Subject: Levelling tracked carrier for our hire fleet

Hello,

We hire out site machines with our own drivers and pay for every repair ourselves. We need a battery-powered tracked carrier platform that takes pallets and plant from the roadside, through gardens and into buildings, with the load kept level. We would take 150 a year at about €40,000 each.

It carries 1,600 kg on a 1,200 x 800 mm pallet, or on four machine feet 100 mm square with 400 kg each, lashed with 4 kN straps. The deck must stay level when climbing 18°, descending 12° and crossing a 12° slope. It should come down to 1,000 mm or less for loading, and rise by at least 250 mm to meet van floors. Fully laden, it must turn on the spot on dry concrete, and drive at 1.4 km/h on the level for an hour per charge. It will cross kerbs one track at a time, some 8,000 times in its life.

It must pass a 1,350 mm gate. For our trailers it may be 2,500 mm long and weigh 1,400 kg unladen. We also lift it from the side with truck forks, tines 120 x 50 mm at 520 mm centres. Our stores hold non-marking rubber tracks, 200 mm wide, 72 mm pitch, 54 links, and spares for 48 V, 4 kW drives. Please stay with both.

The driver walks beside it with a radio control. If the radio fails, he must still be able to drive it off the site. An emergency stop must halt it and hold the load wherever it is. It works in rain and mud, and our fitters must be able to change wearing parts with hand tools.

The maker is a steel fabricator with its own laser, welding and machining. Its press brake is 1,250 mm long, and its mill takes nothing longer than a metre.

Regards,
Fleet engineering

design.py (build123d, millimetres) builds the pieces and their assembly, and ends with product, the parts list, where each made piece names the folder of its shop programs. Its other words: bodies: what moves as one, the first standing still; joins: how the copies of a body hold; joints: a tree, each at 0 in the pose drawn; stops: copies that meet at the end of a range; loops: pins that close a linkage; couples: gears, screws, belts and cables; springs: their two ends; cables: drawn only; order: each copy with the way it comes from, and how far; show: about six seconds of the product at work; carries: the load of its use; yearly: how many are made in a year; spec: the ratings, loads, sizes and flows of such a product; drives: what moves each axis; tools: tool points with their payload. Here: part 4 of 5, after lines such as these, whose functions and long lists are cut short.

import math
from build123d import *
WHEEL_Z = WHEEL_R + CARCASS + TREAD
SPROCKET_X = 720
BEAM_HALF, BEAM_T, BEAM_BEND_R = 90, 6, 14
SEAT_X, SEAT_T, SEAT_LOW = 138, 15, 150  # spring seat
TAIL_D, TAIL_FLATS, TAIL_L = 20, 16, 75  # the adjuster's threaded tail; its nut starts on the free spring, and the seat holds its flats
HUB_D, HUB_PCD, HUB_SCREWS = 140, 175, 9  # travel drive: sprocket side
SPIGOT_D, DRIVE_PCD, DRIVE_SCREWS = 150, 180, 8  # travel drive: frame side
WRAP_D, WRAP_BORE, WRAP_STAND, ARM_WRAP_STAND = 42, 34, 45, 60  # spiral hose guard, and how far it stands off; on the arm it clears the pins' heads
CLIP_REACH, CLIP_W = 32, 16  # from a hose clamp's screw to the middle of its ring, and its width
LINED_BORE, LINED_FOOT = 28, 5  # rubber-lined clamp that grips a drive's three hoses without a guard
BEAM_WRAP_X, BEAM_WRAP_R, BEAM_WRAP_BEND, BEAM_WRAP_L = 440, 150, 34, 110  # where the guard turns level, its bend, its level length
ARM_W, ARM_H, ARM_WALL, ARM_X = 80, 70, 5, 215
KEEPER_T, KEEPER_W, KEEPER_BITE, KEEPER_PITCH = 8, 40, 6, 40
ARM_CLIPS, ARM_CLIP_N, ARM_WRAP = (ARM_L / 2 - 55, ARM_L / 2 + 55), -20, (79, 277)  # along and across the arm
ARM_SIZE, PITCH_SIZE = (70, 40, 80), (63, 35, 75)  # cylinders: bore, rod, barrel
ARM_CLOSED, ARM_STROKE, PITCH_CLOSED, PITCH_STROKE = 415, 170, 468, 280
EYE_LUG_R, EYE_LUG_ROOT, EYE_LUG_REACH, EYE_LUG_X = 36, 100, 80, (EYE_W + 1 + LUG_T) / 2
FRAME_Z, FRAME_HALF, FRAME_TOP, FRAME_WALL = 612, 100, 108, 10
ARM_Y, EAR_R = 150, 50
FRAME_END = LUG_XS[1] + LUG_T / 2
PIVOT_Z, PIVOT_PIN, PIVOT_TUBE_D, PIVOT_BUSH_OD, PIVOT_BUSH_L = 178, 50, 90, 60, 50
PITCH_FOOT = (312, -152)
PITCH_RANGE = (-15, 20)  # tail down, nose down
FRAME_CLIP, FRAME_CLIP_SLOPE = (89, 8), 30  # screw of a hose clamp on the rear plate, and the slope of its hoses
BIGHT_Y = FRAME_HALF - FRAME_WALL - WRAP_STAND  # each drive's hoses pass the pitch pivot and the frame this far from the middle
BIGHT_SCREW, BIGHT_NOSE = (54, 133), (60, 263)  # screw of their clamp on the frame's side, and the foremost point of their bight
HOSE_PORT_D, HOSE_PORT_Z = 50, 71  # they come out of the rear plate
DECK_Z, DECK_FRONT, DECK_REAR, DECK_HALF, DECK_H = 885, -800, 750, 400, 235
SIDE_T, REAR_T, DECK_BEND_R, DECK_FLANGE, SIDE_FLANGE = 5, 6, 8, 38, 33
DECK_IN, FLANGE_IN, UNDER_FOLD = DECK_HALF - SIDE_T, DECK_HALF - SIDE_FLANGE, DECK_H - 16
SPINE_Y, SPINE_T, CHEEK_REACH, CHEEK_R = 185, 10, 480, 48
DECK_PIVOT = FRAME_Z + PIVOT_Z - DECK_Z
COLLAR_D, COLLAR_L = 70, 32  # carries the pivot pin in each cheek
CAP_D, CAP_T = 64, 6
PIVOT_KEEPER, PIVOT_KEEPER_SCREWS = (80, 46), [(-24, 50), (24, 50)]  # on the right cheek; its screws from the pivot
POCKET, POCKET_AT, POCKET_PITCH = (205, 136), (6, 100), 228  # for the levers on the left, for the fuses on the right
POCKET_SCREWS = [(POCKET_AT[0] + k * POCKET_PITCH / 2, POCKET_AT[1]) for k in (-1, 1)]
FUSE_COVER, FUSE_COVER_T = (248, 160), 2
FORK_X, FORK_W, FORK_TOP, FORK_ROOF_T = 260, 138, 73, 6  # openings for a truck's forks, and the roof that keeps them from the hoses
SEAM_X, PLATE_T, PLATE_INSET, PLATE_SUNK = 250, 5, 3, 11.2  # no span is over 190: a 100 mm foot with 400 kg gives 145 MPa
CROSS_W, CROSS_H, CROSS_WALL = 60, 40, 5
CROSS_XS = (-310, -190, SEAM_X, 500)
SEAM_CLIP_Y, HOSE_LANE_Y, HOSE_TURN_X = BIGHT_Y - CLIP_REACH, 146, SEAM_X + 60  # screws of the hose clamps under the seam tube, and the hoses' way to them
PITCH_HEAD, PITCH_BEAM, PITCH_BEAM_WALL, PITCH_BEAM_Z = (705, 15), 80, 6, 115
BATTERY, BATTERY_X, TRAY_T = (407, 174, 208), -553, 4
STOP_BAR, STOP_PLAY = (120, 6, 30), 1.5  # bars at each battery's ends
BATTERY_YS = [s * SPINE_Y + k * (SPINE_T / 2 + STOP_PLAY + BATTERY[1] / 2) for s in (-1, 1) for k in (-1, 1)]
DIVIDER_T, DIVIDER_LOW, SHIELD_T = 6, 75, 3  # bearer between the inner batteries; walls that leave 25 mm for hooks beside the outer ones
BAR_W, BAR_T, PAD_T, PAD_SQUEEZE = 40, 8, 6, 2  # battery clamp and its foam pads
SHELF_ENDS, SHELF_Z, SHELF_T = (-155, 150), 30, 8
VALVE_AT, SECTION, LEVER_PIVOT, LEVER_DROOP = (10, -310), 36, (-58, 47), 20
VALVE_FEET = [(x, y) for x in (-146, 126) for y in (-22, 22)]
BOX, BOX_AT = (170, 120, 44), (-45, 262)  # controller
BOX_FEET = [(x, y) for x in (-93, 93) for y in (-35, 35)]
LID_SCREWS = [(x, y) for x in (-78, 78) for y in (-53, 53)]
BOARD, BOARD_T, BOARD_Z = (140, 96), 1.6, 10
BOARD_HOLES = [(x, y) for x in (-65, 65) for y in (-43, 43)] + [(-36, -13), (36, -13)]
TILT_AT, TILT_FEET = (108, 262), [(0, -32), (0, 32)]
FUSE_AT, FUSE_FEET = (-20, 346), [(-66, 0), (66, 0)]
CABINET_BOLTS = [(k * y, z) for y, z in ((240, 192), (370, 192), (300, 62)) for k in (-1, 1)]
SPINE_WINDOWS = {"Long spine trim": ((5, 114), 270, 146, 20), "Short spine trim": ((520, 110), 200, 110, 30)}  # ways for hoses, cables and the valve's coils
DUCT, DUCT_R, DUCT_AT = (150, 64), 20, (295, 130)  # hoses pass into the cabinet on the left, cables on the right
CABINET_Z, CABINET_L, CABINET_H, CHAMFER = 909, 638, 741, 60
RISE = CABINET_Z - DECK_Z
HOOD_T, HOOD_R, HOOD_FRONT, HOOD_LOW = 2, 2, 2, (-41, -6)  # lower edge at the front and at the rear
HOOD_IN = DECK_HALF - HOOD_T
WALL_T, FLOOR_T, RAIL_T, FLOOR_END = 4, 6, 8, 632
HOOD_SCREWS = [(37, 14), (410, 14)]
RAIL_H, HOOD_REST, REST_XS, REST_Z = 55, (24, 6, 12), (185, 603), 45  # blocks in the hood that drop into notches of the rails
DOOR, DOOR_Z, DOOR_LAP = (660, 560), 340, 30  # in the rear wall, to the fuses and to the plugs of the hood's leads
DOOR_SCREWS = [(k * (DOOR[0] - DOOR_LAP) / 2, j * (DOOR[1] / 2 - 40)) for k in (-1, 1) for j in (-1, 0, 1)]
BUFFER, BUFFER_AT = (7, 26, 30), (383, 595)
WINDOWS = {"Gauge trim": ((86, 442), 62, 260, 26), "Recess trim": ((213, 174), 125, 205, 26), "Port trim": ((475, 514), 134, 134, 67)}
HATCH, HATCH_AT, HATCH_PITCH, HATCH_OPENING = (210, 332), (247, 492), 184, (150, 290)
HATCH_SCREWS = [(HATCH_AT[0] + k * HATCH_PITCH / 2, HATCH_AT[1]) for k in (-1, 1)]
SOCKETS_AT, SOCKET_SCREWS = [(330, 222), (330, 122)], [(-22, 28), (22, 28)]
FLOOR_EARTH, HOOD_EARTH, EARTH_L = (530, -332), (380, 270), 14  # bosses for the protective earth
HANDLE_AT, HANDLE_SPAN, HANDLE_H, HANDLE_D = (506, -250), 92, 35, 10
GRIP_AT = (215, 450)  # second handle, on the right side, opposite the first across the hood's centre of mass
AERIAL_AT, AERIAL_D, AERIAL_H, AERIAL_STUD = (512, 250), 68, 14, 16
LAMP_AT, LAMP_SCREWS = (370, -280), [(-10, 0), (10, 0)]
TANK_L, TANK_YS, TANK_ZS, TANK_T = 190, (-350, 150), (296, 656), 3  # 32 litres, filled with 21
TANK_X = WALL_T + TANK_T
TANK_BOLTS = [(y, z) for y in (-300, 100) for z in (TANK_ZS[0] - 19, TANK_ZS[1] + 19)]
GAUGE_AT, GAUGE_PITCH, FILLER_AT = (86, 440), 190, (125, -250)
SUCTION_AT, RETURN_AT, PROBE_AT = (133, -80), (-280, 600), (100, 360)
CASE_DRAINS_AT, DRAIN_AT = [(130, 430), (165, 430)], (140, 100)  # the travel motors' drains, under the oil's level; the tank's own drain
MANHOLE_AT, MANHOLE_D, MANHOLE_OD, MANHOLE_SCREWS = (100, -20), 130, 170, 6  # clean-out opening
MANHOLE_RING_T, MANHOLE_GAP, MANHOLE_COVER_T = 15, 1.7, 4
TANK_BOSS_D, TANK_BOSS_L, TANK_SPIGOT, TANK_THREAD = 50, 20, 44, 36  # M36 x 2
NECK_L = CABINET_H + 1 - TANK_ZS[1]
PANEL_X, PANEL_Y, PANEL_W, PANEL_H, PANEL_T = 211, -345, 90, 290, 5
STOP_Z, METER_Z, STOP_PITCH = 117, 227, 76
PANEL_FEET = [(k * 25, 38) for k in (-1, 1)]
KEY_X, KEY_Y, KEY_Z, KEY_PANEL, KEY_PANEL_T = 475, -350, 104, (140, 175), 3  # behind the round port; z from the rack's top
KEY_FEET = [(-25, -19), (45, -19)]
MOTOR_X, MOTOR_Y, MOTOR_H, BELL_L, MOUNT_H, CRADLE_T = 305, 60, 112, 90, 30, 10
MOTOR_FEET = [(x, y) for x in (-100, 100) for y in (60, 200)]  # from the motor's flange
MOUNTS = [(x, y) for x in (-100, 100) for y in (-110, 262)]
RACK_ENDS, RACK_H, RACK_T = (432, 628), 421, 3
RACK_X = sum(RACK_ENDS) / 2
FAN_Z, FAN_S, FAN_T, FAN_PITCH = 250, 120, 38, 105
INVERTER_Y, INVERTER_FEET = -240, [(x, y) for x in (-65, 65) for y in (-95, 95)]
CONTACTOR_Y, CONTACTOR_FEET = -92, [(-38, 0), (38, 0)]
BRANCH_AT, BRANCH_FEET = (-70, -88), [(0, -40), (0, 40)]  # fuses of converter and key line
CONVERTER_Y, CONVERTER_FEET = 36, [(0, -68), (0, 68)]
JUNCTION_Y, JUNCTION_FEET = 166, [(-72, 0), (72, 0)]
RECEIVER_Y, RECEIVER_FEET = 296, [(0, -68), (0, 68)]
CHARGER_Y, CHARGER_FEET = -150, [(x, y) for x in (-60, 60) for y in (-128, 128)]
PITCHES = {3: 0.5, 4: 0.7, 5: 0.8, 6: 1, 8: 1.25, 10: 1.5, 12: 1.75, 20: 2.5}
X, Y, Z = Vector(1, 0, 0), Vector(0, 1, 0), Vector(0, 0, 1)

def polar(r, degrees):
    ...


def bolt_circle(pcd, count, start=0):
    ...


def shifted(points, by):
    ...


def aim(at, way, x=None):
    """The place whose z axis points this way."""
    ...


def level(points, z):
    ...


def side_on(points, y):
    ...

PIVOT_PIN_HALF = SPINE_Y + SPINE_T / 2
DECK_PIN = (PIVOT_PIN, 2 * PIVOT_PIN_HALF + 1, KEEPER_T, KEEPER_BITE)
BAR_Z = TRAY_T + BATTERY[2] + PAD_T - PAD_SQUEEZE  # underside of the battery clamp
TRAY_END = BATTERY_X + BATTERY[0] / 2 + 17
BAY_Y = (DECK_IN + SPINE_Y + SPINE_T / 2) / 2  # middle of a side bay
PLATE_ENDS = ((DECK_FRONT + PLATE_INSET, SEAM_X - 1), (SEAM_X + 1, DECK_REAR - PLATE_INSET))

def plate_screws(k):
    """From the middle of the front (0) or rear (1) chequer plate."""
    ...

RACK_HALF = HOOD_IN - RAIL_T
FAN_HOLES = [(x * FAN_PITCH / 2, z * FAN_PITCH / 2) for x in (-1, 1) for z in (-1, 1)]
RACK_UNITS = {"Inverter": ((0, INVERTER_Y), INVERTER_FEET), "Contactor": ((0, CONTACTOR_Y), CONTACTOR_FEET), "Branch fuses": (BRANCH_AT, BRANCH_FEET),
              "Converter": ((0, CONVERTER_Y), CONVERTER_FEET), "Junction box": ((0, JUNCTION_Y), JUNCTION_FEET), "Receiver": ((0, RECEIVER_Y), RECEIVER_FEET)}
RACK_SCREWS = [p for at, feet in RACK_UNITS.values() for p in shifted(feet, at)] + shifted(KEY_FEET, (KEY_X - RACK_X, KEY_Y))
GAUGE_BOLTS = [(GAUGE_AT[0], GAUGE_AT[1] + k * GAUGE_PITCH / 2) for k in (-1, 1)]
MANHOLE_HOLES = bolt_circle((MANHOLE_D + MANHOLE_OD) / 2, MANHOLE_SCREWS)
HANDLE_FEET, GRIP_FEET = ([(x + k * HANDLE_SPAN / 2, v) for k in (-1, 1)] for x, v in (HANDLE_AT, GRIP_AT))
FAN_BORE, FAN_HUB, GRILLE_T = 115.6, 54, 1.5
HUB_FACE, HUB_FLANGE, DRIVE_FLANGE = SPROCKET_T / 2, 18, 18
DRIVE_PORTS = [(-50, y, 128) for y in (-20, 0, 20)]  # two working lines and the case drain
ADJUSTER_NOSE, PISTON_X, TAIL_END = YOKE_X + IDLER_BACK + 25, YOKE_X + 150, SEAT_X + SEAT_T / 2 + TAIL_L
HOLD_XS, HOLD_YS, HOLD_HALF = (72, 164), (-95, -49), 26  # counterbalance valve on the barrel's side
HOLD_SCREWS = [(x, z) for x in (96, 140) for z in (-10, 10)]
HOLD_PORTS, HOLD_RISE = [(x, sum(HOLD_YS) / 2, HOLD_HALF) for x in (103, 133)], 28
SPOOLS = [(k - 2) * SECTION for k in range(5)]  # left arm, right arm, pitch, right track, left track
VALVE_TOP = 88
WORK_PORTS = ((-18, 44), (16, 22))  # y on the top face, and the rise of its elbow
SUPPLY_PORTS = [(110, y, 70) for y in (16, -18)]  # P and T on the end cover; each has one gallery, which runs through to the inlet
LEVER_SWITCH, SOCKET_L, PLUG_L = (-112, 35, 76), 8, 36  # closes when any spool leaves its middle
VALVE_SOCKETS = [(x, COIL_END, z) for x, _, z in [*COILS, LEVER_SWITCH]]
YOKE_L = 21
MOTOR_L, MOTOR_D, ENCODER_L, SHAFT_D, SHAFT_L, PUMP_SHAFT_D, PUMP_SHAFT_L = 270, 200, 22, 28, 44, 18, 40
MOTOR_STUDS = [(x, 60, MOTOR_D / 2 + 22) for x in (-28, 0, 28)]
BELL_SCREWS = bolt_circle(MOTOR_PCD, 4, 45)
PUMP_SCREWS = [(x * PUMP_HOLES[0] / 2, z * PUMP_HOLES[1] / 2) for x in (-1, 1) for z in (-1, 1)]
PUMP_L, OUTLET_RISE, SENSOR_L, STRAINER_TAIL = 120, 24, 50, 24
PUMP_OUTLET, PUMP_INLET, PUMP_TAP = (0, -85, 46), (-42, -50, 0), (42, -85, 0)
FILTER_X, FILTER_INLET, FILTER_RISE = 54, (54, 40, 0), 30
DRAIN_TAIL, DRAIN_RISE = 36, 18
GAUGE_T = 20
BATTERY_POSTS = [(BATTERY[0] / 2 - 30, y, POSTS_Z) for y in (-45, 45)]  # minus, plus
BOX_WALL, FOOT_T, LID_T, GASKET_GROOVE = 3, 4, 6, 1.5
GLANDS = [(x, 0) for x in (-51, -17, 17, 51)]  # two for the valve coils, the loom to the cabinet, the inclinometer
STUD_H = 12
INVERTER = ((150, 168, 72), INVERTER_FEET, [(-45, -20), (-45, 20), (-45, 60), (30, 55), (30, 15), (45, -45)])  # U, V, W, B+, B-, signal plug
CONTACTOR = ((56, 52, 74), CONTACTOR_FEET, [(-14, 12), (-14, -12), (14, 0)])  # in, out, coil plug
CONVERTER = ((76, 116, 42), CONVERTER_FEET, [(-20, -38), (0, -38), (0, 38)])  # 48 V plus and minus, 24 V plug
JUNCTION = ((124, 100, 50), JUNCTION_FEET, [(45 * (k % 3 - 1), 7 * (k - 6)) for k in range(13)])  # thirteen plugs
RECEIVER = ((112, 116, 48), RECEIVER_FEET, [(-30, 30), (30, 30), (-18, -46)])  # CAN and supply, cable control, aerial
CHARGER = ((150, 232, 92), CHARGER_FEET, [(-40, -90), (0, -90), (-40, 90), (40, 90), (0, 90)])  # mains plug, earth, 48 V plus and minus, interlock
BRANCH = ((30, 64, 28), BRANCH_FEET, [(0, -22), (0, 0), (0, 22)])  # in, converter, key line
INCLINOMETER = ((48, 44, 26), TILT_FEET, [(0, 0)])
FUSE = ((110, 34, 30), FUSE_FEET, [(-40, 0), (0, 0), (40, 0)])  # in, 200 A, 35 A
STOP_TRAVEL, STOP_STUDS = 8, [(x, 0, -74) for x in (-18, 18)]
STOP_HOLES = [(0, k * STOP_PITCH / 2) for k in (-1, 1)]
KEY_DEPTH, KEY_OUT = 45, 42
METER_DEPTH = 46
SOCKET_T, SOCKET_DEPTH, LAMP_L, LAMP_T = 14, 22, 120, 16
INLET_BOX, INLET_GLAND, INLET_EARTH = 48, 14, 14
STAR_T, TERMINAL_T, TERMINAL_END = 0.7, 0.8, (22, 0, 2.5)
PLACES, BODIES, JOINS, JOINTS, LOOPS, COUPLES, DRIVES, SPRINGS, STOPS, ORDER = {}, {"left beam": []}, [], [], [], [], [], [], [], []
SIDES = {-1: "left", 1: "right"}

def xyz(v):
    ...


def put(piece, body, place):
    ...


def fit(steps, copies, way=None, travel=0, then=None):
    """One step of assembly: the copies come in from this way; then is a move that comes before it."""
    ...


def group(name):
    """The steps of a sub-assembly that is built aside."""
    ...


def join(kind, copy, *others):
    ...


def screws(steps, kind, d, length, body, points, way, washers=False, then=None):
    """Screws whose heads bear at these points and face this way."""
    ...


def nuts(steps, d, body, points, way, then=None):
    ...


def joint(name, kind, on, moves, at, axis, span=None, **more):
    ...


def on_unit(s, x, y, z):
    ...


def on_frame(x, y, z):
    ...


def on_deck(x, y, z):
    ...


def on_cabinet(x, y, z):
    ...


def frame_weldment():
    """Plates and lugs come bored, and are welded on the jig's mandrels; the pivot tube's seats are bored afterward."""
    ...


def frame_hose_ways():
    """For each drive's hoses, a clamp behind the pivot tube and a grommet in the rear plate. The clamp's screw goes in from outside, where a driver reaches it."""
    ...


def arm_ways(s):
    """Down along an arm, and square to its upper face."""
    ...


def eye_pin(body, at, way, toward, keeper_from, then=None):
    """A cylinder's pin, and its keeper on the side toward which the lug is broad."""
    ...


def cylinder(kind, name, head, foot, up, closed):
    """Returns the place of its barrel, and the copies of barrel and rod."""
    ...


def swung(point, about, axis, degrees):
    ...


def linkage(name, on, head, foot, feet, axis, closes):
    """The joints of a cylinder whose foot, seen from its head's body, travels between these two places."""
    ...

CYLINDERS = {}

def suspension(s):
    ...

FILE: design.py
def deck_weldment():
    """The collars and the pitch cylinder's lugs come bored, and are welded on the jig's mandrels. The tray is welded from below, so no bead stands by a battery."""
    at = lambda x, y, z: Pos(on_deck(x, y, z))
    steps = group("battery tray set")
    tray = fit(steps, put("Battery tray", "deck", at(TRAY_END, 0, 0)))
    stops = [at(BATTERY_X, y, TRAY_T) * Rot(0, 0, 90 * k) * Pos(0, BATTERY[0] / 2 + STOP_PLAY, 0) for y in BATTERY_YS for k in (-1, 1)]
    join("weld", tray, *fit(steps, [put("Battery stop", "deck", place) for place in stops], Z, 50))
    steps = group("deck weldment")
    beam = fit(steps, put("Pitch beam", "deck", at(DECK_REAR - REAR_T - PITCH_BEAM / 2, 0, PITCH_BEAM_Z)))
    spines = [fit(steps, put("Spine", "deck", at(0, s * SPINE_Y, 0)), s * Y, 30) for s in SIDES]
    kinds = ("Tapped cross tube", "Cross tube", "Seam tube", "Cross tube")
    tubes = fit(steps, [put(kind, "deck", at(x, 0, DECK_H - CROSS_H / 2)) for kind, x in zip(kinds, CROSS_XS)], Z, 50)
    join("weld", fit(steps, put("Centre bearer", "deck", at(0, 0, DECK_H - CROSS_H / 2)), Z, 50), *tubes[1:3])
    ends = [fit(steps, put(piece, "deck", at(x, 0, 0)), way, 50) for piece, x, way in (("Deck front", DECK_FRONT, -X), ("Deck rear", DECK_REAR, X))]
    join("weld", fit(steps, put("Battery divider", "deck", at(0, 0, 0)), -Z, 390), ends[0], tubes[0])
    lugs = fit(steps, [put("Pitch head", "deck", at(PITCH_HEAD[0], k * EYE_LUG_X, PITCH_HEAD[1])) for k in (-1, 1)], -Z, 90)
    fit(steps, "@battery tray set", -Z, 100)
    shelves = fit(steps, [put(piece, "deck", at(0, s * BAY_Y, SHELF_Z)) for s, piece in zip(SIDES, ("Valve shelf", "Controller shelf"))], -Z, 190)
    join("weld", beam, ends[1], *lugs)
    join("weld", ends[1], *lugs)
    join("weld", tray, ends[0])
    for s, spine, shelf in zip(SIDES, spines, shelves):
        join("weld", fit(steps, put("Battery shield", "deck", at(0, s * (FLANGE_IN + SHIELD_T / 2), 0)), s * Y, 40), tray, ends[0])
        roofs = fit(steps, [put("Fork roof", "deck", at(k * FORK_X, s * BAY_Y, FORK_TOP)) for k in (-1, 1)], s * Y, 220)
        side = fit(steps, put(f"Deck {SIDES[s]} side", "deck", at(0, s * (DECK_HALF - SIDE_T / 2), 0)), s * Y, 40)
        collar = fit(steps, put("Pivot collar", "deck", aim(on_deck(0, s * (PIVOT_PIN_HALF - COLLAR_L / 2), DECK_PIVOT), Y)), s * Y, 250)
        join("weld", spine, collar, beam, tray, shelf, *roofs, *tubes, *ends)
        join("weld", side, tray, shelf, *roofs, *tubes, *ends)
    feet = [on_deck(SEAM_X, s * SEAM_CLIP_Y, DECK_H - CROSS_H) for s in SIDES]
    fit(steps, [put("Lined hose clamp", "deck", aim(p, -Z, -s * X)) for s, p in zip(SIDES, feet)], -Z, 350)
    screws(steps, "Button screw", 5, 16, "deck", [p - Z * LINED_FOOT for p in feet], -Z)


def deck_on_frame():
    pivot, foot, head = on_frame(0, 0, PIVOT_Z), on_frame(PITCH_FOOT[0], 0, PITCH_FOOT[1]), on_deck(PITCH_HEAD[0], 0, PITCH_HEAD[1])
    CYLINDERS["pitch"], barrel, rod = cylinder("Pitch", "pitch", head, foot, Y.cross(foot - head).normalized(), PITCH_CLOSED)
    fit(ORDER, "@pitch cylinder", X, 120)
    eye_pin("frame", foot, -Y, -Z, X)
    deck_weldment()
    fit(ORDER, "@deck weldment", Z, 250)
    cheek, end = pivot + Y * PIVOT_PIN_HALF, pivot + Y * (PIVOT_PIN_HALF - DECK_PIN[1])
    fit(ORDER, put("Pivot pin", "deck", aim(cheek, Y, Z)), Y, DECK_PIN[1] + 10)
    fit(ORDER, put("Pivot keeper", "deck", aim(cheek, Y, -X)), Z, 12, Y * 40)
    screws(ORDER, "Hex bolt", 10, 20, "deck", [cheek + Vector(x, KEEPER_T, z) for x, z in PIVOT_KEEPER_SCREWS], Y)
    fit(ORDER, put("Pin cap", "deck", aim(end, -Y)), -Y, 30)
    screws(ORDER, "Hex bolt", 12, 30, "deck", [end - Y * CAP_T], -Y)
    eye_pin("deck", head, -Y, Z, -X, Vector(0, -60, -300))
    joint("pitch", "hinge", "frame", "deck", pivot, -Y, PITCH_RANGE)
    linkage("pitch", "deck", head, foot, [swung(foot, pivot, Y, a) for a in PITCH_RANGE], -Y, "frame")
    # It pulls 37 kN at the motor's rated torque and 47 at the relief, on a lever of 422 to 453 mm, and pushes 45 % more. The brake is the counterbalance valve
    DRIVES.append({"joint": "pitch", "by": [barrel, rod], "rated": 15600, "peak": 19600, "speed": 4, "brake": True})


def screwed_down(steps, piece, body, at, feet, length=12):
    copy = fit(steps, put(piece, body, Pos(at)), Z, 220)
    screws(steps, "Cap screw", 6, length, body, [at + Vector(x, y, FOOT_T) for x, y in feet], Z)
    return copy


VALVE, CONTROLLER = on_deck(*VALVE_AT, SHELF_Z), on_deck(*BOX_AT, SHELF_Z)
LEVERS = ("left arm", "right arm", "pitch", "right track", "left track")


def line_edge(steps, piece, place):
    steps.append({"put": [put(piece, "deck", place)], "in_place": "wound"})

def deck_equipment():
    for piece, ((x, z), *_) in SPINE_WINDOWS.items():
        for s in SIDES:
            line_edge(ORDER, piece, Pos(on_deck(x, s * SPINE_Y - SPINE_T / 2, z)))
    out = Vector(0, *polar(-1, LEVER_DROOP))
    pivots = [aim(VALVE + Vector(x, *LEVER_PIVOT), out, -X) for x in SPOOLS]
    fit(ORDER, [put("Valve bank", "deck", Pos(VALVE)), *[put("Lever yoke", f"{name} lever", place) for name, place in zip(LEVERS, pivots)]], Y, 24, 230 * Z)
    screws(ORDER, "Cap screw", 8, 16, "deck", [VALVE + Vector(x, y, 8) for x, y in VALVE_FEET], Z, then=220 * Z)
    fit(ORDER, [put("Valve plug", "deck", aim(VALVE + Vector(p), Y)) for p in VALVE_SOCKETS], Y, 80)  # coils and plugs come off through the spine's window
    for name, place in zip(LEVERS, pivots):
        fit(ORDER, put("Long lever" if "track" in name else "Short lever", f"{name} lever", place * Pos(0, 0, YOKE_L)), out, 40)
        joint(f"{name} lever", "hinge", "deck", f"{name} lever", place.position, X, (-12, 12), holds_by="hand")  # the spool's own spring centres it

    screwed_down(ORDER, "Controller box", "deck", CONTROLLER, BOX_FEET)
    fit(ORDER, put("Controller board", "deck", Pos(CONTROLLER + Z * BOARD_Z)), Z, 220)
    screws(ORDER, "Button screw", 3, 8, "deck", [CONTROLLER + Vector(x, y, BOARD_Z + BOARD_T) for x, y in BOARD_HOLES], Z)
    fit(ORDER, [put(piece, "deck", Pos(CONTROLLER + Z * BOX[2])) for piece in ("Controller lid", "Controller gasket")], Z, 180)
    screws(ORDER, "Cap screw", 4, 16, "deck", [CONTROLLER + Vector(x, y, BOX[2] + LID_T) for x, y in LID_SCREWS], Z)
    screwed_down(ORDER, "Inclinometer", "deck", on_deck(*TILT_AT, SHELF_Z), TILT_FEET)
    screwed_down(ORDER, "Fuse holder", "deck", on_deck(*FUSE_AT, SHELF_Z), FUSE_FEET)
    fit(ORDER, put("Fuse cover", "deck", Pos(on_deck(POCKET_AT[0], DECK_HALF, POCKET_AT[1]))), Y, 30)
    screws(ORDER, "Button screw", 5, 10, "deck", [on_deck(x, DECK_HALF + FUSE_COVER_T, z) for x, z in POCKET_SCREWS], Y)
    batteries = fit(ORDER, [put("Battery", "deck", Pos(on_deck(BATTERY_X, y, TRAY_T))) for y in BATTERY_YS], Z, 250)
    steps = group("battery clamp")
    bar = fit(steps, put("Battery bar", "deck", Pos(on_deck(BATTERY_X, 0, BAR_Z))))
    for battery, pad in zip(batteries, fit(steps, [put("Battery pad", "deck", Pos(on_deck(BATTERY_X, y, BAR_Z))) for y in BATTERY_YS], -Z, 20)):
        join("glue", bar, pad)
        join("rests", battery, "Battery tray-1")  # fenced in on four sides, and pressed down by its pad
    fit(ORDER, "@battery clamp", Z, 40)
    screws(ORDER, "Cap screw", 6, 20, "deck", [on_deck(BATTERY_X, s * SPINE_Y, BAR_Z + BAR_T) for s in SIDES], Z)


MOTOR = on_cabinet(MOTOR_X, MOTOR_Y, MOUNT_H + CRADLE_T + MOTOR_H)
PUMP = MOTOR - Y * BELL_L
FILTER = on_cabinet(TANK_X + TANK_L + TANK_BOSS_L, *RETURN_AT)
STRAINER, DRAIN = (on_cabinet(*at, TANK_ZS[0] - TANK_BOSS_L) for at in (SUCTION_AT, DRAIN_AT))
KEY = on_cabinet(KEY_X, KEY_Y, RACK_H + KEY_Z)
PANEL = on_cabinet(PANEL_X, PANEL_Y, 0)


def power_unit():
    steps = group("power unit")
    stator, rotor = fit(steps, [put("Motor stator", "deck", Pos(MOTOR)), put("Motor rotor", "pump drive", Pos(MOTOR))])
    coupling = fit(steps, put("Coupling", "pump drive", Pos(MOTOR)), -Y, 60)
    fit(steps, put("Bell housing", "deck", Pos(MOTOR)), -Y, 100)
    screws(steps, "Cap screw", 10, 25, "deck", [MOTOR + Vector(x, -12, z) for x, z in BELL_SCREWS], -Y)
    _, shaft = fit(steps, [put("Pump body", "deck", Pos(PUMP)), put("Pump shaft", "pump drive", Pos(PUMP))], -Y, 50)
    join("press", coupling, rotor, shaft)
    screws(steps, "Cap screw", 8, 30, "deck", [PUMP + Vector(x, -16, z) for x, z in PUMP_SCREWS], -Y)
    fit(steps, put("Pressure sensor", "deck", aim(PUMP + Vector(PUMP_TAP), X)), X, 20)
    fit(steps, put("Motor cradle", "deck", Pos(MOTOR - Z * (MOTOR_H + CRADLE_T))), -Z, 30)
    screws(steps, "Hex bolt", 10, 25, "deck", [MOTOR + Vector(x, y, 14 - MOTOR_H) for x, y in MOTOR_FEET], Z)
    feet = [on_cabinet(MOTOR_X + x, MOTOR_Y + y, 0) for x, y in MOUNTS]
    for p in feet:
        fit(ORDER, [put(f"Mount {part}", "deck", Pos(p)) for part in ("lower plate", "rubber", "upper plate")], Z, 40)
    nuts(ORDER, 8, "deck", [p - Z * FLOOR_T for p in feet], -Z)
    fit(ORDER, "@power unit", Z, 750)
    screws(ORDER, "Cap screw", 8, 16, "deck", [p + Z * (MOUNT_H + CRADLE_T) for p in feet], Z)  # 6 deep in the mounts' 8 mm holes
    joint("pump", "hinge", "deck", "pump drive", MOTOR, Y)
    DRIVES.append({"joint": "pump", "by": [stator, rotor], "rated": 26.3, "peak": 36, "speed": 24000})  # 4 kW from 1,450 rpm up; the pump takes 26.3 Nm at 186 bar and 32.5 at 230


def oil_tank():
    origin, ends = Pos(on_cabinet(TANK_X, 0, 0)), {}
    for s, y, piece, ports in zip(SIDES, TANK_YS, ("Tank gauge end", "Tank probe end"), (GAUGE_BOLTS, [PROBE_AT, *CASE_DRAINS_AT])):
        steps = group(f"{SIDES[s]} tank end")
        ends[s] = fit(steps, put(piece, "deck", origin * Pos(0, y - s * TANK_T / 2, 0)))
        for x, z in ports:
            join("weld", ends[s], fit(steps, put("Tank nut", "deck", aim(on_cabinet(x, y, z), -s * Y)), -s * Y, 20))
    steps = group("oil tank")
    shell = fit(steps, put("Tank shell", "deck", origin))
    join("weld", shell, fit(steps, put("Return chute", "deck", origin * Pos(TANK_L - TANK_T, RETURN_AT[0], 0)), -X, 200))
    back = fit(steps, put("Tank back", "deck", Pos(on_cabinet(WALL_T, 0, 0))), -X, 30)
    join("weld", shell, back)
    for s, end in ends.items():
        fit(steps, f"@{SIDES[s]} tank end", s * Y, 30)
        join("weld", end, shell, back)
    lid = on_cabinet(*MANHOLE_AT, TANK_ZS[1])
    for piece, at, way in (("Tank boss", STRAINER + Z * TANK_BOSS_L, -Z), ("Tank boss", DRAIN + Z * TANK_BOSS_L, -Z), ("Tank boss", FILTER - X * TANK_BOSS_L, X),
                           ("Filler neck", on_cabinet(*FILLER_AT, TANK_ZS[1]), Z), ("Clean-out ring", lid, Z)):
        join("weld", shell, fit(steps, put(piece, "deck", aim(at, way)), way, 40))
    lid += Z * (MANHOLE_RING_T + MANHOLE_GAP)  # it is shut once the welded tank has been washed out
    fit(steps, put("Clean-out gasket", "deck", Pos(lid - Z * MANHOLE_GAP)), Z, 30)
    fit(steps, put("Clean-out cover", "deck", Pos(lid)), Z, 30)
    screws(steps, "Cap screw", 6, 12, "deck", [lid + Vector(x, y, MANHOLE_COVER_T) for x, y in MANHOLE_HOLES], Z)
    fit(steps, put("Drain tail", "deck", aim(DRAIN, -Z)), -Z, 30)
    for x, z in CASE_DRAINS_AT:
        fit(steps, put("Drain elbow", "deck", aim(on_cabinet(x, TANK_YS[1], z), Y, -Z)), Y, 20)
    fit(steps, put("Suction strainer", "deck", aim(STRAINER, -Z)), -Z, 130)
    fit(steps, put("Return filter", "deck", Pos(FILTER)), X, 30)
    fit(steps, put("Sight gauge", "deck", aim(on_cabinet(GAUGE_AT[0], TANK_YS[0], GAUGE_AT[1]), -Y)), -Y, 30)
    fit(steps, [put("Gauge bolt", "deck", aim(on_cabinet(x, TANK_YS[0] - GAUGE_T, z), -Y)) for x, z in GAUGE_BOLTS], -Y, 40)
    fit(steps, put("Temperature sensor", "deck", aim(on_cabinet(PROBE_AT[0], TANK_YS[1], PROBE_AT[1]), Y)), Y, 20)
    fit(ORDER, put("Drain outlet", "deck", Pos(on_cabinet(*DRAIN_AT, 0))), Z, 45)
    nuts(ORDER, 20, "deck", [on_cabinet(*DRAIN_AT, -FLOOR_T)], -Z)
    fit(ORDER, "@oil tank", Z, 560)
    screws(ORDER, "Hex bolt", 10, 20, "deck", [on_cabinet(0, y, z) for y, z in TANK_BOLTS], -X)
    for s, bolts in zip(SIDES, (TANK_BOLTS[:2], TANK_BOLTS[2:])):
        nuts(ORDER, 10, "deck", [on_cabinet(TANK_X, y, z) for y, z in bolts], X, Vector(30, s * 400, 0))


def electrics():
    fit(ORDER, put("Control bracket", "deck", Pos(PANEL)), Z, 100)
    screws(ORDER, "Cap screw", 6, 12, "deck", [PANEL + Vector(x, y, PANEL_T) for x, y in PANEL_FEET], Z)
    stop, meter = aim(PANEL + Vector(0, PANEL_T, STOP_Z), -Y), aim(PANEL + Z * METER_Z, -Y)
    body, plunger = fit(ORDER, [put("Disconnect body", "deck", stop), put("Disconnect plunger", "stop knob", stop)], Y, 40, 400 * Z)
    screws(ORDER, "Button screw", 5, 16, "deck", [PANEL + Z * (STOP_Z + z) for _, z in STOP_HOLES], -Y)
    fit(ORDER, put("Disconnect knob", "stop knob", stop), -Y, 30)
    joint("emergency stop", "slide", "deck", "stop knob", stop.position, Y, (0, STOP_TRAVEL), holds_by=[body, plunger])
    STOPS.extend({"joint": "emergency stop", "at": end, "between": [plunger, body]} for end in (0, STOP_TRAVEL))
    fit(ORDER, put("Battery meter", "deck", meter), -Y, 60)
    fit(ORDER, put("Meter nut", "deck", meter * Pos(0, 0, -PANEL_T - 10)), Y, 60)
    fit(ORDER, put("Charger", "deck", Pos(on_cabinet(RACK_X, CHARGER_Y, 0))), X, 200)
    screws(ORDER, "Cap screw", 6, 12, "deck", [on_cabinet(RACK_X + x, CHARGER_Y + y, FOOT_T) for x, y in CHARGER_FEET], Z)
    for piece, ((x, y), feet) in RACK_UNITS.items():
        screwed_down(ORDER, piece, "deck", on_cabinet(RACK_X + x, y, RACK_H), feet)
    fit(ORDER, put("Key panel", "deck", Pos(KEY - Z * KEY_Z)), Z, 100)
    screws(ORDER, "Cap screw", 6, 12, "deck", [KEY + Vector(x, y, KEY_PANEL_T - KEY_Z) for x, y in KEY_FEET], Z)
    key = aim(KEY, -Y)
    switch = fit(ORDER, [put("Key switch head", "deck", key), put("Key switch lock", "key", key)], -Y, 30)
    fit(ORDER, put("Key switch nut", "deck", key * Pos(0, 0, -KEY_PANEL_T - 5)), Y, 20)
    fit(ORDER, put("Key switch contacts", "deck", key), Y, 20)
    joint("key", "hinge", "deck", "key", KEY, Y, (-45, 45), holds_by=switch)  # radio, off, hand
    fan = aim(on_cabinet(RACK_X, RACK_HALF - RACK_T, FAN_Z), -Y)
    frame, rotor = fit(ORDER, [put("Fan frame", "deck", fan), put("Fan rotor", "fan", fan)], X, 180)
    fit(ORDER, put("Fan guard", "deck", fan * Pos(0, 0, FAN_T)), X, 180)
    screws(ORDER, "Cap screw", 4, 50, "deck", [(fan * Pos(*p, -RACK_T)).position for p in FAN_HOLES], Y)
    nuts(ORDER, 4, "deck", [(fan * Pos(*p, FAN_T + GRILLE_T)).position for p in FAN_HOLES], -Y)
    joint("fan", "hinge", "deck", "fan", fan.position, Y)
    DRIVES.append({"joint": "fan", "by": [frame, rotor], "rated": 0.012, "peak": 0.02, "speed": 16800})


EARTH_ENDS = {}


def earth_point(steps, name, host, at, way, lead):
    """A boss that is welded on, and a ring terminal that is screwed to it over a lock washer."""
    join("weld", host, fit(steps, put("Earth boss", "deck", aim(at, way)), way, 20))
    fit(steps, put("Earth lock washer", "deck", aim(at + way * EARTH_L, way)), way, 10)
    place = aim(at + way * (EARTH_L + STAR_T), way, lead)
    fit(steps, put("Earth lug", "deck", place), way, 10)
    screws(steps, "Cap screw", 6, 12, "deck", [place.position + way * TERMINAL_T], way)
    EARTH_ENDS[name] = (place * Pos(TERMINAL_END)).position


def hood():
    steps, face = group("hood"), lambda x, z, out=0: on_cabinet(x, -DECK_HALF - out, z)
    top = fit(steps, put("Hood top", "deck", Pos(on_cabinet(0, 0, 0))))
    walls = [fit(steps, put(f"Hood {SIDES[s]} side", "deck", Pos(on_cabinet(0, s * DECK_HALF, 0))), s * Y, 90) for s in SIDES]
    join("weld", top, *walls)
    for s, wall in zip(SIDES, walls):
        join("weld", wall, *fit(steps, [put("Hood rest", "deck", Pos(on_cabinet(x, s * (HOOD_IN - HOOD_REST[1] / 2), REST_Z))) for x in REST_XS], -s * Y, 20))
    earth_point(steps, "hood", walls[0], face(*HOOD_EARTH, -HOOD_T), Y, -Z)
    socket_screws = [p for at in SOCKETS_AT for p in shifted(SOCKET_SCREWS, at)]
    for d, points in ((6, HATCH_SCREWS), (5, socket_screws)):
        join("press", walls[0], *fit(steps, [put(f"Clinch nut M{d}", "deck", aim(face(x, z, -HOOD_T), Y)) for x, z in points], Y, 15))
    door_screws = [on_cabinet(CABINET_L, y, DOOR_Z + z) for y, z in DOOR_SCREWS]
    join("press", top, *fit(steps, [put("Clinch nut M6", "deck", aim(p - X * HOOD_T, -X)) for p in door_screws], -X, 15))
    for piece, (at, *_) in WINDOWS.items():
        line_edge(steps, piece, Pos(face(*at)))
    for piece, at in zip(("Mains inlet", "Control socket"), SOCKETS_AT):
        fit(steps, put(piece, "deck", aim(face(*at), -Y)), -Y, 70)
    screws(steps, "Button screw", 5, 20, "deck", [face(x, z, SOCKET_T) for x, z in socket_screws], -Y)
    fit(steps, put("Hatch", "deck", Pos(face(*HATCH_AT))), -Y, 30)
    screws(steps, "Button screw", 6, 10, "deck", [face(x, z, HOOD_T) for x, z in HATCH_SCREWS], -Y)
    fit(steps, put("Handle", "deck", Pos(on_cabinet(*HANDLE_AT, CABINET_H))), Z, 30)
    screws(steps, "Button screw", 5, 10, "deck", [on_cabinet(x, y, CABINET_H - HOOD_T) for x, y in HANDLE_FEET], -Z)
    fit(steps, put("Handle", "deck", aim(on_cabinet(GRIP_AT[0], DECK_HALF, GRIP_AT[1]), Y)), Y, 30)
    screws(steps, "Button screw", 5, 10, "deck", [on_cabinet(x, HOOD_IN, z) for x, z in GRIP_FEET], -Y)
    fit(steps, put("Aerial", "deck", Pos(on_cabinet(*AERIAL_AT, CABINET_H))), Z, 30)
    fit(steps, put("Aerial nut", "deck", aim(on_cabinet(*AERIAL_AT, CABINET_H - HOOD_T), -Z)), -Z, 20)
    fit(steps, put("Lamp", "deck", Pos(on_cabinet(*LAMP_AT, CABINET_H - HOOD_T))), -Z, 30)
    screws(steps, "Button screw", 5, 25, "deck", [on_cabinet(x, y, CABINET_H) for x, y in shifted(LAMP_SCREWS, LAMP_AT)], Z)
    nuts(steps, 5, "deck", [on_cabinet(x, y, CABINET_H - HOOD_T - LAMP_T) for x, y in shifted(LAMP_SCREWS, LAMP_AT)], -Z)
    fit(ORDER, "@hood", Z, 800)
    for s in SIDES:
        screws(ORDER, "Button screw", 8, 12, "deck", [on_cabinet(x, s * DECK_HALF, z) for x, z in HOOD_SCREWS], s * Y)
    # The hood's four leads are plugged in through the door; with the door off, the hood weighs 27 kg and has a handle for each of two people
    fit(ORDER, put("Service door", "deck", Pos(on_cabinet(CABINET_L, 0, DOOR_Z)) * Rot(0, 0, 90)), X, 30)
    screws(ORDER, "Button screw", 6, 10, "deck", [p + X * HOOD_T for p in door_screws], X)
    fit(ORDER, put("Filler cap", "deck", Pos(on_cabinet(*FILLER_AT, TANK_ZS[1] + NECK_L))), Z, 30)


def cabinet():
    steps, origin = group("rack"), Pos(on_cabinet(0, 0, 0))
    rack = fit(steps, put("Electrics rack", "deck", origin * Pos(RACK_X, 0, 0)))
    join("press", rack, *fit(steps, [put("Clinch nut M6", "deck", aim(on_cabinet(RACK_X + x, y, RACK_H - RACK_T), -Z)) for x, y in RACK_SCREWS], -Z, 15))
    steps = group("cabinet base")
    floor = fit(steps, put("Cabinet floor", "deck", origin))
    wall = fit(steps, put("Cabinet wall", "deck", origin), -X, 30)
    join("weld", floor, wall)
    for rail in fit(steps, [put("Cabinet rail", "deck", origin * Pos(0, s * (HOOD_IN - RAIL_T / 2), 0)) for s in SIDES], X, 660):
        join("weld", rail, floor, wall)
    earth_point(steps, "floor", floor, on_cabinet(*FLOOR_EARTH, 0), Z, Y)
    fit(steps, "@rack", Z, 60)
    join("weld", floor, rack)
    fit(ORDER, "@cabinet base", X, 50)
    screws(ORDER, "Hex bolt", 12, 30, "deck", [on_deck(DECK_REAR + WALL_T, y, z) for y, z in CABINET_BOLTS], X)
    nuts(ORDER, 12, "deck", [on_deck(DECK_REAR - REAR_T, y, z) for y, z in CABINET_BOLTS], -X)
    for s in SIDES:
        join("glue", wall, fit(ORDER, put("Load buffer", "deck", Pos(on_cabinet(0, s * BUFFER_AT[0], BUFFER_AT[1]))), -X, 20))
        line_edge(ORDER, "Duct trim", Pos(on_deck(DECK_REAR - REAR_T, s * DUCT_AT[0], DUCT_AT[1])) * Rot(0, 0, -90))
    electrics()
    power_unit()
    oil_tank()
    hood()


def chequer_plates():
    for k, piece in enumerate(("Front chequer plate", "Rear chequer plate")):
        middle = on_deck(sum(PLATE_ENDS[k]) / 2, 0, DECK_H)
        fit(ORDER, put(piece, "deck", Pos(middle)), Z, 30)
        screws(ORDER, "Countersunk screw", 5, 12, "deck", [middle + Vector(x, y, PLATE_T) for x, y in plate_screws(k)], Z)


frame_weldment()
fit(ORDER, "@frame weldment")
frame_hose_ways()
suspension(-1)
suspension(1)
deck_on_frame()
deck_equipment()
cabinet()
chequer_plates()


# ================================================================ hoses and wires
# The hoses to the drives pass from the deck to the frame just behind the pitch pivot, in a slack bight between two lined clamps.
CABLES = []
HOSE, RED, ORANGE, GREY_LEAD, EARTH = "black rubber", "red plastic", "orange plastic", "dark grey plastic", "#8fb02a plastic"
NIPPLE = 24  # from an elbow's corner to its hose
CYLINDER_HOSE, DRIVE_HOSE, DRAIN_HOSE, PRESSURE_HOSE, RETURN_HOSE, SUCTION_HOSE = 12, 14, 10, 17, 22, 32
POWER, LOOM, CORD, LEAD, COIL_LEAD, EARTH_LEAD = 11, 12, 7, 5, 4, 4  # 35 mm2; 14 cores; 3 to 8 cores; 2 to 3 cores; 2 x 0.5 mm2; 2.5 mm2


def laid(d, *corners, body="deck"):
    """Points on this body along straight runs between these corners, with bends of 3.3 diameters."""
    ways = [(b - a).normalized() for a, b in zip(corners, corners[1:])]
    points = [(body, corners[0], ways[0])]
    for p, a, b in zip(corners[1:], ways, ways[1:]):
        reach = 3.3 * d * math.tan(math.radians(a.get_angle(b)) / 2)
        points += [(body, p - a * reach, a), (body, p + b * reach, b)]
    return points + [(body, corners[-1], ways[-1])]


def cable(d, finish, points):
    CABLES.append({"d": d, "finish": finish, "through": [[body, xyz(p), xyz(Vector(way).normalized())] for body, p, way in points]})


def wire(d, finish, *corners):
    cable(d, finish, laid(d, *corners))


def moved_to(p, x=None, y=None, z=None):
    return Vector(*(old if new is None else new for old, new in zip(p, (x, y, z))))


def work_ports(name):
    """The hose ends of a valve section, the higher one first."""
    k = LEVERS.index(name)
    return [VALVE + Vector(SPOOLS[k], y, VALVE_TOP + rise) + (Y if k else -X) * NIPPLE for y, rise in WORK_PORTS]


def holding_port(name, k, side):
    x, y, z = HOLD_PORTS[k]
    return (CYLINDERS[name] * Pos(x, y + side * NIPPLE, z + HOLD_RISE)).position


def lift_hoses(s):
    """They drop between the shelf and the fork's way, and loop past the pitch pivot to the cylinder's valve."""
    side = SIDES[s]
    for k, port in enumerate(work_ports(f"{side} arm")):
        top = moved_to(port, y=240) if s > 0 else port
        drop, end, wide = moved_to(top, x=s * (182 - 16 * k)), holding_port(side, k, 1), 18 * k
        run = laid(CYLINDER_HOSE, *([port] if s > 0 else []), top, drop, moved_to(drop, z=DECK_Z + 30))
        cable(CYLINDER_HOSE, HOSE, [*run, ("deck", on_deck(s * (125 - wide / 2), s * (268 + wide / 2), wide - 68), (-s * 2, 0, -1)),
                                    (f"{side} lift barrel", Vector(-s * (24 + wide), end.Y, 690), (0, 0, -1)), (f"{side} lift barrel", end, s * X)])


def pitch_hoses():
    for k, port in enumerate(work_ports("pitch")):
        end, lane = holding_port("pitch", k, -1), moved_to(port, y=165)
        drop = moved_to(lane, x=end.X)
        cable(CYLINDER_HOSE, HOSE, [*laid(CYLINDER_HOSE, port, lane, drop, moved_to(drop, z=DECK_Z + 60)), ("pitch barrel", end, -Y)])


def drive_hoses(s):
    """Two working lines from the valve, and the case drain from the tank: forward through the clamp under the seam tube, down behind the pitch pivot to the clamp
    in the frame, out of its rear plate to the clip, and in guards along arm and beam."""
    side, (along, up), lean = SIDES[s], arm_ways(s), polar(1, FRAME_CLIP_SLOPE)
    beam, main, slant, bend = f"{side} beam", f"{side} upper rear arm", Vector(0, s * lean[0], -lean[1]), math.radians(BEAM_WRAP_BEND)
    clip = on_frame(FRAME_END + WRAP_STAND, s * (FRAME_CLIP[0] + CLIP_REACH * lean[1]), FRAME_CLIP[1] + CLIP_REACH * lean[0])
    guard = on_frame(ARM_X + ARM_W / 2 + ARM_WRAP_STAND, s * ARM_Y, 0) + up * (ARM_CLIP_N + CLIP_REACH)
    in_bend = lambda a: (beam, on_unit(s, BEAM_WRAP_X - BEAM_WRAP_R * math.sin(a), BEAM_HALF + WRAP_STAND, WHEEL_Z + BEAM_WRAP_R * (1 - math.cos(a))),
                         Vector(math.cos(a), 0, -math.sin(a)), Vector(math.sin(a), 0, math.cos(a)))
    # body, middle of the bundle, its way, and the direction in which the two working lines lie side by side
    bundle = [("frame", clip, slant, X), *[(main, guard + along * x, along, X) for x in ARM_WRAP],
              in_bend(bend), in_bend(bend / 2), in_bend(0), (beam, in_bend(0)[1] + X * BEAM_WRAP_L, X, Z)]
    for k, (d, u, v) in enumerate(((DRIVE_HOSE, 7.5, -4), (DRIVE_HOSE, -7.5, -4), (DRAIN_HOSE, 0, 8.5))):
        points = [(body, p + (across * u + way.normalized().cross(across) * (s * v)).normalized() * (math.hypot(u, v) * (1 if j else 1.2)), way)
                  for j, (body, p, way, across) in enumerate(bundle)]
        in_clip = points.pop(0)[1]
        # in the lined clamps the working lines lie side by side, and the drain on the outside of the bight
        off = (LINED_BORE - d) / 2
        y, out = (s * (BIGHT_Y - math.copysign(off, u)), 0) if u else (s * BIGHT_Y, off)
        top = on_deck(SEAM_X - CLIP_W / 2, y, DECK_H - CROSS_H - WRAP_STAND + out)
        nose = on_frame(BIGHT_NOSE[0] - 1.2 * out, y, BIGHT_NOSE[1])
        foot = on_frame(BIGHT_SCREW[0] + CLIP_REACH - out, y, BIGHT_SCREW[1] + CLIP_W / 2)
        in_frame = [foot, moved_to(foot, z=FRAME_Z + HOSE_PORT_Z - out), in_clip + slant * ((y - in_clip.Y) / slant.Y), in_clip]
        if u:
            port, turn = work_ports(f"{side} track")[k], HOSE_TURN_X + 16 * (u > 0)
            corners = [port, moved_to(port, y=s * HOSE_LANE_Y), moved_to(port, x=turn, y=s * HOSE_LANE_Y), moved_to(top, x=turn)]
        else:
            x, z = CASE_DRAINS_AT[s > 0]
            port = on_cabinet(x, TANK_YS[1] + DRAIN_RISE, z - NIPPLE)
            low = moved_to(port, z=DECK_Z + DUCT_AT[1] - 12 - 6 * s)
            across = 556 + 6 * s  # where it passes the spine's window
            corners = [port, low, moved_to(low, y=268), moved_to(low, x=across, y=268), moved_to(low, x=across, y=y),
                       moved_to(low, x=CROSS_XS[3], y=y), moved_to(top, x=HOSE_TURN_X + 40) + Z * DRIVE_HOSE, top + X * (1.5 * CLIP_W)]  # over the working lines' turn
        end = on_unit(s, SPROCKET_X + DRIVE_PORTS[0][0] - 16, DRIVE_PORTS[0][2], WHEEL_Z + DRIVE_PORTS[2][1] * u / 7.5)
        cable(d, HOSE, [*laid(d, *corners, top), ("frame", nose, -Z), *laid(d, *in_frame, body="frame"), *points, (beam, end, X)])


DUCT_Z = DUCT_AT[1] - RISE  # in the cabinet


def supply_hoses():
    """From the tank to the pump, through the left duct and over the fork's roof to the valve, and back through the filter."""
    cable(SUCTION_HOSE, HOSE, [("deck", STRAINER - Z * STRAINER_TAIL, -Z), ("deck", PUMP + Vector(PUMP_INLET) - X * 30, X)])
    port, back = (VALVE + Vector(p) + X * 6 for p in SUPPLY_PORTS)
    end = PUMP + Vector(PUMP_OUTLET) + Z * OUTLET_RISE - X * NIPPLE
    wire(PRESSURE_HOSE, HOSE, port, moved_to(port, x=470), on_cabinet(-50, -250, DUCT_Z), on_cabinet(50, -250, DUCT_Z), end - X * 111, end)
    end = FILTER + Vector(FILTER_INLET) + Y * FILTER_RISE - Z * NIPPLE
    wire(RETURN_HOSE, HOSE, back, back + X * 150, on_deck(400, -320, 145), on_deck(600, -320, 145), on_cabinet(-40, -DUCT_AT[0], DUCT_Z), on_cabinet(50, -DUCT_AT[0], DUCT_Z),
         on_cabinet(150, -240, 250), moved_to(end, z=CABINET_Z + 262), end)
    wire(20, HOSE, DRAIN - Z * DRAIN_TAIL, on_cabinet(*DRAIN_AT, DRAIN_TAIL))


def terminals(unit, at):
    return [at + Vector(x, y, unit[0][2] + STUD_H) for x, y in unit[2]]


def on_rack(unit, y):
    return terminals(unit, on_cabinet(RACK_X, y, RACK_H))


def over(a, b, z):
    """Corners of a wire that rises from a, crosses at this height in the cabinet, and drops to b."""
    return a, moved_to(a, z=CABINET_Z + z), moved_to(b, z=CABINET_Z + z), b

def power_wiring():
    posts = [on_deck(BATTERY_X + x, at + y, TRAY_T + z) for at in BATTERY_YS for x, y, z in BATTERY_POSTS]
    for a, b in zip(posts[1:-1:2], posts[2::2]):
        wire(POWER, HOSE, a + Z * (POWER / 2), b + Z * (POWER / 2))
    minus, plus = (p + Vector(10, 0, -5) for p in (posts[0], posts[-1]))
    fuse_in, fuse_out, fuse_charge = terminals(FUSE, on_deck(*FUSE_AT, SHELF_Z))
    stop_in, stop_out = (PANEL + Vector(x, PANEL_T - z, STOP_Z) for x, _, z in STOP_STUDS)
    *phases, b_plus, b_minus, _ = on_rack(INVERTER, INVERTER_Y)
    main_in, main_out, _ = on_rack(CONTACTOR, CONTACTOR_Y)
    wire(POWER, RED, plus, plus + X * 24, plus + Vector(119, 0, -68), fuse_in + Z * 55, fuse_in)
    wire(POWER, RED, fuse_out, fuse_out + Z * 50, on_deck(200, 330, 112), on_deck(450, 242, 98), on_deck(600, 242, 98), on_cabinet(-60, 242, DUCT_Z), on_cabinet(55, 242, DUCT_Z),
         on_cabinet(55, 150, 50), on_cabinet(100, -120, 50), stop_in + Y * 98, stop_in)
    wire(POWER, RED, stop_out, stop_out + Y * 37, on_cabinet(415, -231, STOP_Z), on_cabinet(415, -80, 300), *over(on_cabinet(415, -80, 300), main_in, 550)[1:])
    wire(POWER, RED, *over(main_out, b_plus, 548))
    wire(POWER, HOSE, minus, minus + Vector(119, 30, -36), on_deck(-112, -262, 176), on_deck(-112, 320, 176), on_deck(560, 320, 176), on_cabinet(-60, 320, DUCT_Z),
         *over(on_cabinet(120, 320, DUCT_Z), b_minus, 590))
    for k, (phase, stud) in enumerate(zip(phases, MOTOR_STUDS)):
        *top, low = over(phase, moved_to(phase, x=DECK_REAR + 350 + 20 * k, z=CABINET_Z + 345), 545)
        wire(POWER, ORANGE, *top, *over(low, MOTOR + Vector(stud), 345)[1:])
    mains, earth, charge_plus, charge_minus, _ = terminals(CHARGER, on_cabinet(RACK_X, CHARGER_Y, 0))
    inlet = on_cabinet(SOCKETS_AT[0][0], INLET_BOX + INLET_GLAND - DECK_HALF, SOCKETS_AT[0][1])
    wire(9, HOSE, inlet, inlet + Y * 40, moved_to(mains, z=inlet.Z), mains)
    to_floor, to_hood, bond = EARTH_ENDS["floor"], EARTH_ENDS["hood"], inlet + Vector(INLET_EARTH, -INLET_GLAND / 2, 0)
    wire(EARTH_LEAD, EARTH, *over(earth, to_floor + Y * 16, 125), to_floor)
    wire(EARTH_LEAD, EARTH, bond, bond + Y * 16, moved_to(to_hood, y=bond.Y + 16, z=bond.Z), moved_to(to_hood, z=bond.Z), to_hood)
    wire(6, RED, fuse_charge, fuse_charge + Z * 24, on_deck(560, 346, 96), on_cabinet(-60, 346, DUCT_Z), on_cabinet(120, 346, DUCT_Z), on_cabinet(190, 372, 70),
         on_cabinet(490, 372, 70), *over(on_cabinet(490, 0, 70), charge_plus, 130))
    wire(6, HOSE, charge_minus, charge_minus + Z * 195, *over(on_cabinet(422, -140, 345), b_minus, 608))
    feed, to_converter, to_key = terminals(BRANCH, on_cabinet(RACK_X + BRANCH_AT[0], BRANCH_AT[1], RACK_H))
    wire(6, RED, *over(main_in, feed, 530))
    for finish, start, end, z in zip((RED, HOSE), on_rack(CONVERTER, CONVERTER_Y), (to_converter, b_minus), (515, 568)):
        wire(LEAD, finish, *over(start, end, z))
    key = KEY + Vector(-8, KEY_DEPTH, -10)
    wire(LEAD, RED, key, key + Y * 22, moved_to(key, x=DECK_REAR + 444, y=-250), moved_to(to_key, x=DECK_REAR + 444, z=key.Z) - Y * 50, moved_to(to_key, z=key.Z), to_key)


def control_wiring():
    plugs = [CONTROLLER + Vector(x, y, BOARD_Z + BOARD_T) for x, y in GLANDS]
    for k, socket in enumerate(VALVE_SOCKETS):
        u, v = sorted(bolt_circle(8.6, 6, 15))[k % 6]
        start, end = plugs[k // 6] + Vector(u, v, 0), VALVE + Vector(socket) + Y * PLUG_L
        rise = moved_to(start, z=DECK_Z + 124 + v)
        wire(COIL_LEAD, GREY_LEAD, start, rise, moved_to(rise, y=170), moved_to(end, y=-120, z=end.Z + 24), moved_to(end, y=-150), end)  # ahead of the hoses' bights
    tilt, = terminals(INCLINOMETER, on_deck(*TILT_AT, SHELF_Z))
    wire(6, GREY_LEAD, *over(plugs[3], tilt, 100))

    box, signal = on_rack(JUNCTION, JUNCTION_Y), on_rack(INVERTER, INVERTER_Y)[-1]
    radio, pendant, coax = on_rack(RECEIVER, RECEIVER_Y)
    wire(LOOM, GREY_LEAD, plugs[2], moved_to(plugs[2], z=DECK_Z + 146), on_deck(150, 294, 146), on_cabinet(-60, 294, DUCT_Z), *over(on_cabinet(85, 294, DUCT_Z), box[11], 560))
    for d, start, k, z in ((CORD, on_rack(CONVERTER, CONVERTER_Y)[-1], 1, 522), (CORD, signal, 2, 535), (LEAD, on_rack(CONTACTOR, CONTACTOR_Y)[-1], 4, 550), (CORD, radio, 10, 522)):
        wire(d, GREY_LEAD, *over(start, box[k], z))

    def to_junction(k, z, *corners):
        """Along under the rack at this height, and up round its front edge."""
        y = box[k].Y
        wire(LEAD, GREY_LEAD, *corners, on_cabinet(450, y, z), *over(on_cabinet(414, y, 330), box[k], 505))

    tap, contact, meter = PUMP + Vector(PUMP_TAP) + X * SENSOR_L, PANEL + Vector(0, PANEL_T + 60, STOP_Z + 22), PANEL + Vector(0, METER_DEPTH, METER_Z)
    interlock, fan = terminals(CHARGER, on_cabinet(RACK_X, CHARGER_Y, 0))[-1], on_cabinet(RACK_X - FAN_S / 2, RACK_HALF - RACK_T - FAN_T / 2, FAN_Z)
    to_junction(0, 250, tap, tap + X * 35, on_cabinet(432, -20, 250), on_cabinet(450, 60, 250))
    to_junction(3, 235, contact, contact + Y * 24, on_cabinet(380, -258, 160), on_cabinet(450, -180, 200), on_cabinet(450, -10, 235))
    to_junction(5, 220, meter, meter + Y * 24, on_cabinet(300, -275, 190), on_cabinet(472, -215, 175), on_cabinet(472, 0, 220))
    to_junction(6, 205, interlock, interlock + Z * 60, on_cabinet(450, 60, 205))
    to_junction(7, 250, fan, fan - X * 20)
    probe = on_cabinet(PROBE_AT[0], TANK_YS[1] + SENSOR_L, PROBE_AT[1])
    wire(LEAD, GREY_LEAD, probe, probe + Y * 25, *over(on_cabinet(380, box[9].Y, PROBE_AT[1]), box[9], 505))
    lamp = on_cabinet(LAMP_AT[0] + LAMP_L / 2, LAMP_AT[1], CABINET_H - HOOD_T - LAMP_T / 2)
    wire(LEAD, GREY_LEAD, lamp, lamp + X * 40, box[8] + Z * 160, box[8])
    key = KEY + Vector(8, KEY_DEPTH, 10)
    wire(CORD, GREY_LEAD, key, *over(key + Y * 26, box[12], 640))
    wire(LEAD, HOSE, on_cabinet(*AERIAL_AT, CABINET_H - 14), coax)
    encoder = MOTOR + Y * (MOTOR_L + ENCODER_L)
    wire(6, GREY_LEAD, encoder, *over(encoder + Y * 28, signal, 625))
    socket = on_cabinet(SOCKETS_AT[1][0], SOCKET_DEPTH - DECK_HALF, SOCKETS_AT[1][1])
    wire(CORD, GREY_LEAD, socket, socket + Y * 50, on_cabinet(462, -300, 140), on_cabinet(462, pendant.Y, 140), *over(on_cabinet(414, pendant.Y, 330), pendant, 545))


for s in SIDES:
    lift_hoses(s)
    drive_hoses(s)
pitch_hoses()
supply_hoses()
power_wiring()
control_wiring()


# ================================================================ list of pieces
S355, S235, DC01, C45, PIN_STEEL = "structural steel S355", "mild steel S235", "steel DC01", "steel C45", "alloy steel 42CrMo4"
BLACK, DARK, GREY, ZINC = "#141416 paint", "#3b3e47 paint", "#585c66 paint", "zinc steel"
MADE = {
    (S355, BLACK): ["Left outer wall", "Left inner wall", "Right outer wall", "Right inner wall", "Ridge tube", "Beam bulkhead", "Spring seat", "Beam web", "Guide bar", "Upper guide bar",
                    "Inner track lug", "Outer track lug", "Lug beam", "Rod lug", "Access bar", "Drive plate", "Fork bar", "Fork yoke", "Control bracket"],
    (S235, BLACK): ["Cover band", "Cover post", "Drive cover", "Access cover", "Motor cradle", "Tank shell", "Tank back", "Tank gauge end", "Tank probe end",
                    "Tank boss", "Filler neck", "Clean-out ring", "Clean-out cover", "Battery bar", "Key panel"],
    (S235, "steel"): ["Tank nut", "Return chute"],
    ("wear steel 450 HB", BLACK): ["Sprocket"],
    ("ductile iron", BLACK): ["Idler", "Roller"],
    (C45, "blackened steel"): ["Roller axle", "Idler axle", "Seal sleeve"],
    (S235, "#6a6634 paint"): ["Sprocket ring"],
    ("HDPE", "black plastic"): ["Slide strip"],
    ("spring steel", BLACK): ["Recoil spring"],
    (S355, DARK): ["Arm tube", "Hose arm tube", "Arm boss", "Cylinder lug", "Frame front", "Frame rear", "Frame bulkhead", "Frame side", "Frame lid", "Frame floor", "Frame end floor", "Frame web", "Frame rib", "Pitch foot", "Pivot tube"],
    (S235, DARK): ["Cylinder guard"],
    ("phosphor bronze", "bronze"): ["Arm bush", "Pivot bush"],
    (PIN_STEEL, "chrome"): ["Arm pin", "Cylinder pin", "Pivot pin"],
    (S235, ZINC): ["Arm keeper", "Cylinder keeper", "Pivot keeper", "Pin cap"],
    (S355, GREY): ["Deck left side", "Deck right side", "Spine", "Pivot collar", "Cross tube", "Tapped cross tube", "Seam tube", "Centre bearer", "Pitch beam", "Pitch head"],
    (S235, GREY): ["Deck front", "Deck rear", "Battery tray", "Battery stop", "Battery divider", "Battery shield", "Fork roof", "Valve shelf", "Controller shelf",
                   "Cabinet wall", "Cabinet floor", "Cabinet rail", "Electrics rack", "Hood rest"],
    (DC01, GREY): ["Hood top", "Hood left side", "Hood right side", "Hatch", "Service door", "Fuse cover"],
    ("aluminium 5052-H32", "aluminium"): ["Front chequer plate", "Rear chequer plate"],
    ("stainless steel 304", "stainless steel"): ["Handle"],
    ("FR4", "green plastic"): ["Controller board"],
}
STANDARDS = {"Cap screw": "ISO4762", "Button screw": "ISO7380", "Countersunk screw": "ISO10642", "Hex bolt": "ISO4017", "Lock nut": "ISO10511", "Set screw": "ISO4026", "Clinch nut": "CLINCH"}


def threads(points, way, d, length, male=False, pitch=None):
    return [{"male": male, "d": d, "pitch": pitch or PITCHES[d], "from": xyz(p), "to": xyz(Vector(p) + way * length)} for p in points]


def bought(name, material, finish, grams, *threaded, **more):
    return {"bought": name, "material": material, "finish": finish, "grams": grams, **({"threads": sum(threaded, [])} if threaded else {}), **more}


HERE, PAD_THREADS = [(0, 0, 0)], threads(side_on(HOLD_SCREWS, HOLD_YS[1]), Y, 6, 12)
DRIVE = "hydraulic track drive: 17 cm3 travel motor in a 36:1 planetary hub, 1.7 kNm at 205 bar, spring-applied brake, counterbalance valve, face seal"
ADJUSTER = "grease track adjuster cylinder 45/35 x 60 with fill valve, 30 kN"
TAPER_BEARING = "taper roller bearing 30205, 25 x 52 x 16.25"
ARM_CYLINDER = f"hydraulic cylinder {ARM_SIZE[0]}/{ARM_SIZE[1]} x {ARM_STROKE}, bushed eyes for 30 mm pins, 250 bar, with valve pad"
PITCH_CYLINDER = f"hydraulic cylinder {PITCH_SIZE[0]}/{PITCH_SIZE[1]} x {PITCH_STROKE}, bushed eyes for 30 mm pins, 250 bar, with valve pad"
HOLDING_VALVE = "double counterbalance valve, flange mounted, 40 l/min, set to 300 bar, with two elbows"
VALVE_BANK = "flow-sharing proportional valve, 5 sections, 21 ohm 0.75 A coils, hand levers with spool switch, relief 230 bar, unloading valve"
PUMP_MOTOR = "AC induction pump motor 48 V 4 kW, four poles, 26 Nm to 1450 rpm, 4000 rpm at most, foot and flange, with encoder and thermistor"
GEAR_PUMP = "gear pump group 2, 8 cm3, 250 bar, 4000 rpm"
MOUNT = "rubber buffer mount 40 x 30 M8, stud 23 mm and tapped hole"
FAN = "axial fan with brushless motor, 120 x 120 x 38, 24 V 12 W, 185 m3/h"
DISCONNECT = "emergency stop battery disconnect switch 250 A 80 V DC, latching mushroom, auxiliary contact"
ENCLOSURE = "die-cast enclosure 170 x 120 x 50, IP66, with gasket and four M20 cable glands, two of them with six-way inserts"
KEY_SWITCH = "panel key switch 22 mm, 3 positions, maintained, 4 NO, 80 V DC, shrouded terminals"
METER = "battery gauge and hour meter 52 mm, CAN, 24 V"
LEVEL_GAUGE = "oil level sight gauge, 190 mm centres, with two M10 banjo bolts and seals"
EDGE_TRIM, PLATE_TRIM = "edge trim, EPDM U strip for 2 mm sheet", "edge trim, EPDM U strip for 10 mm plate"
BOUGHT = {
    "Rubber track": bought("rubber track 200 x 72 x 54, non-marking, steel cords and core bars", "rubber", "#c8c6bc rubber", 52000),
    "Drive motor": bought(DRIVE, "cast iron", BLACK, 15000, threads(level(bolt_circle(DRIVE_PCD, DRIVE_SCREWS, 22.5), BEAM_HALF), -Z, 10, DRIVE_FLANGE)),
    "Drive hub": bought(DRIVE, "steel", BLACK, 10000, threads(level(bolt_circle(HUB_PCD, HUB_SCREWS), HUB_FACE), Z, 10, HUB_FLANGE)),
    "Adjuster barrel": bought(ADJUSTER, "steel", BLACK, 8900, threads([(0, 0, TAIL_END)], -Z, TAIL_D, TAIL_L + SEAT_T, True)),
    "Adjuster ram": bought(ADJUSTER, "steel, hard chromed", "chrome", 1580),
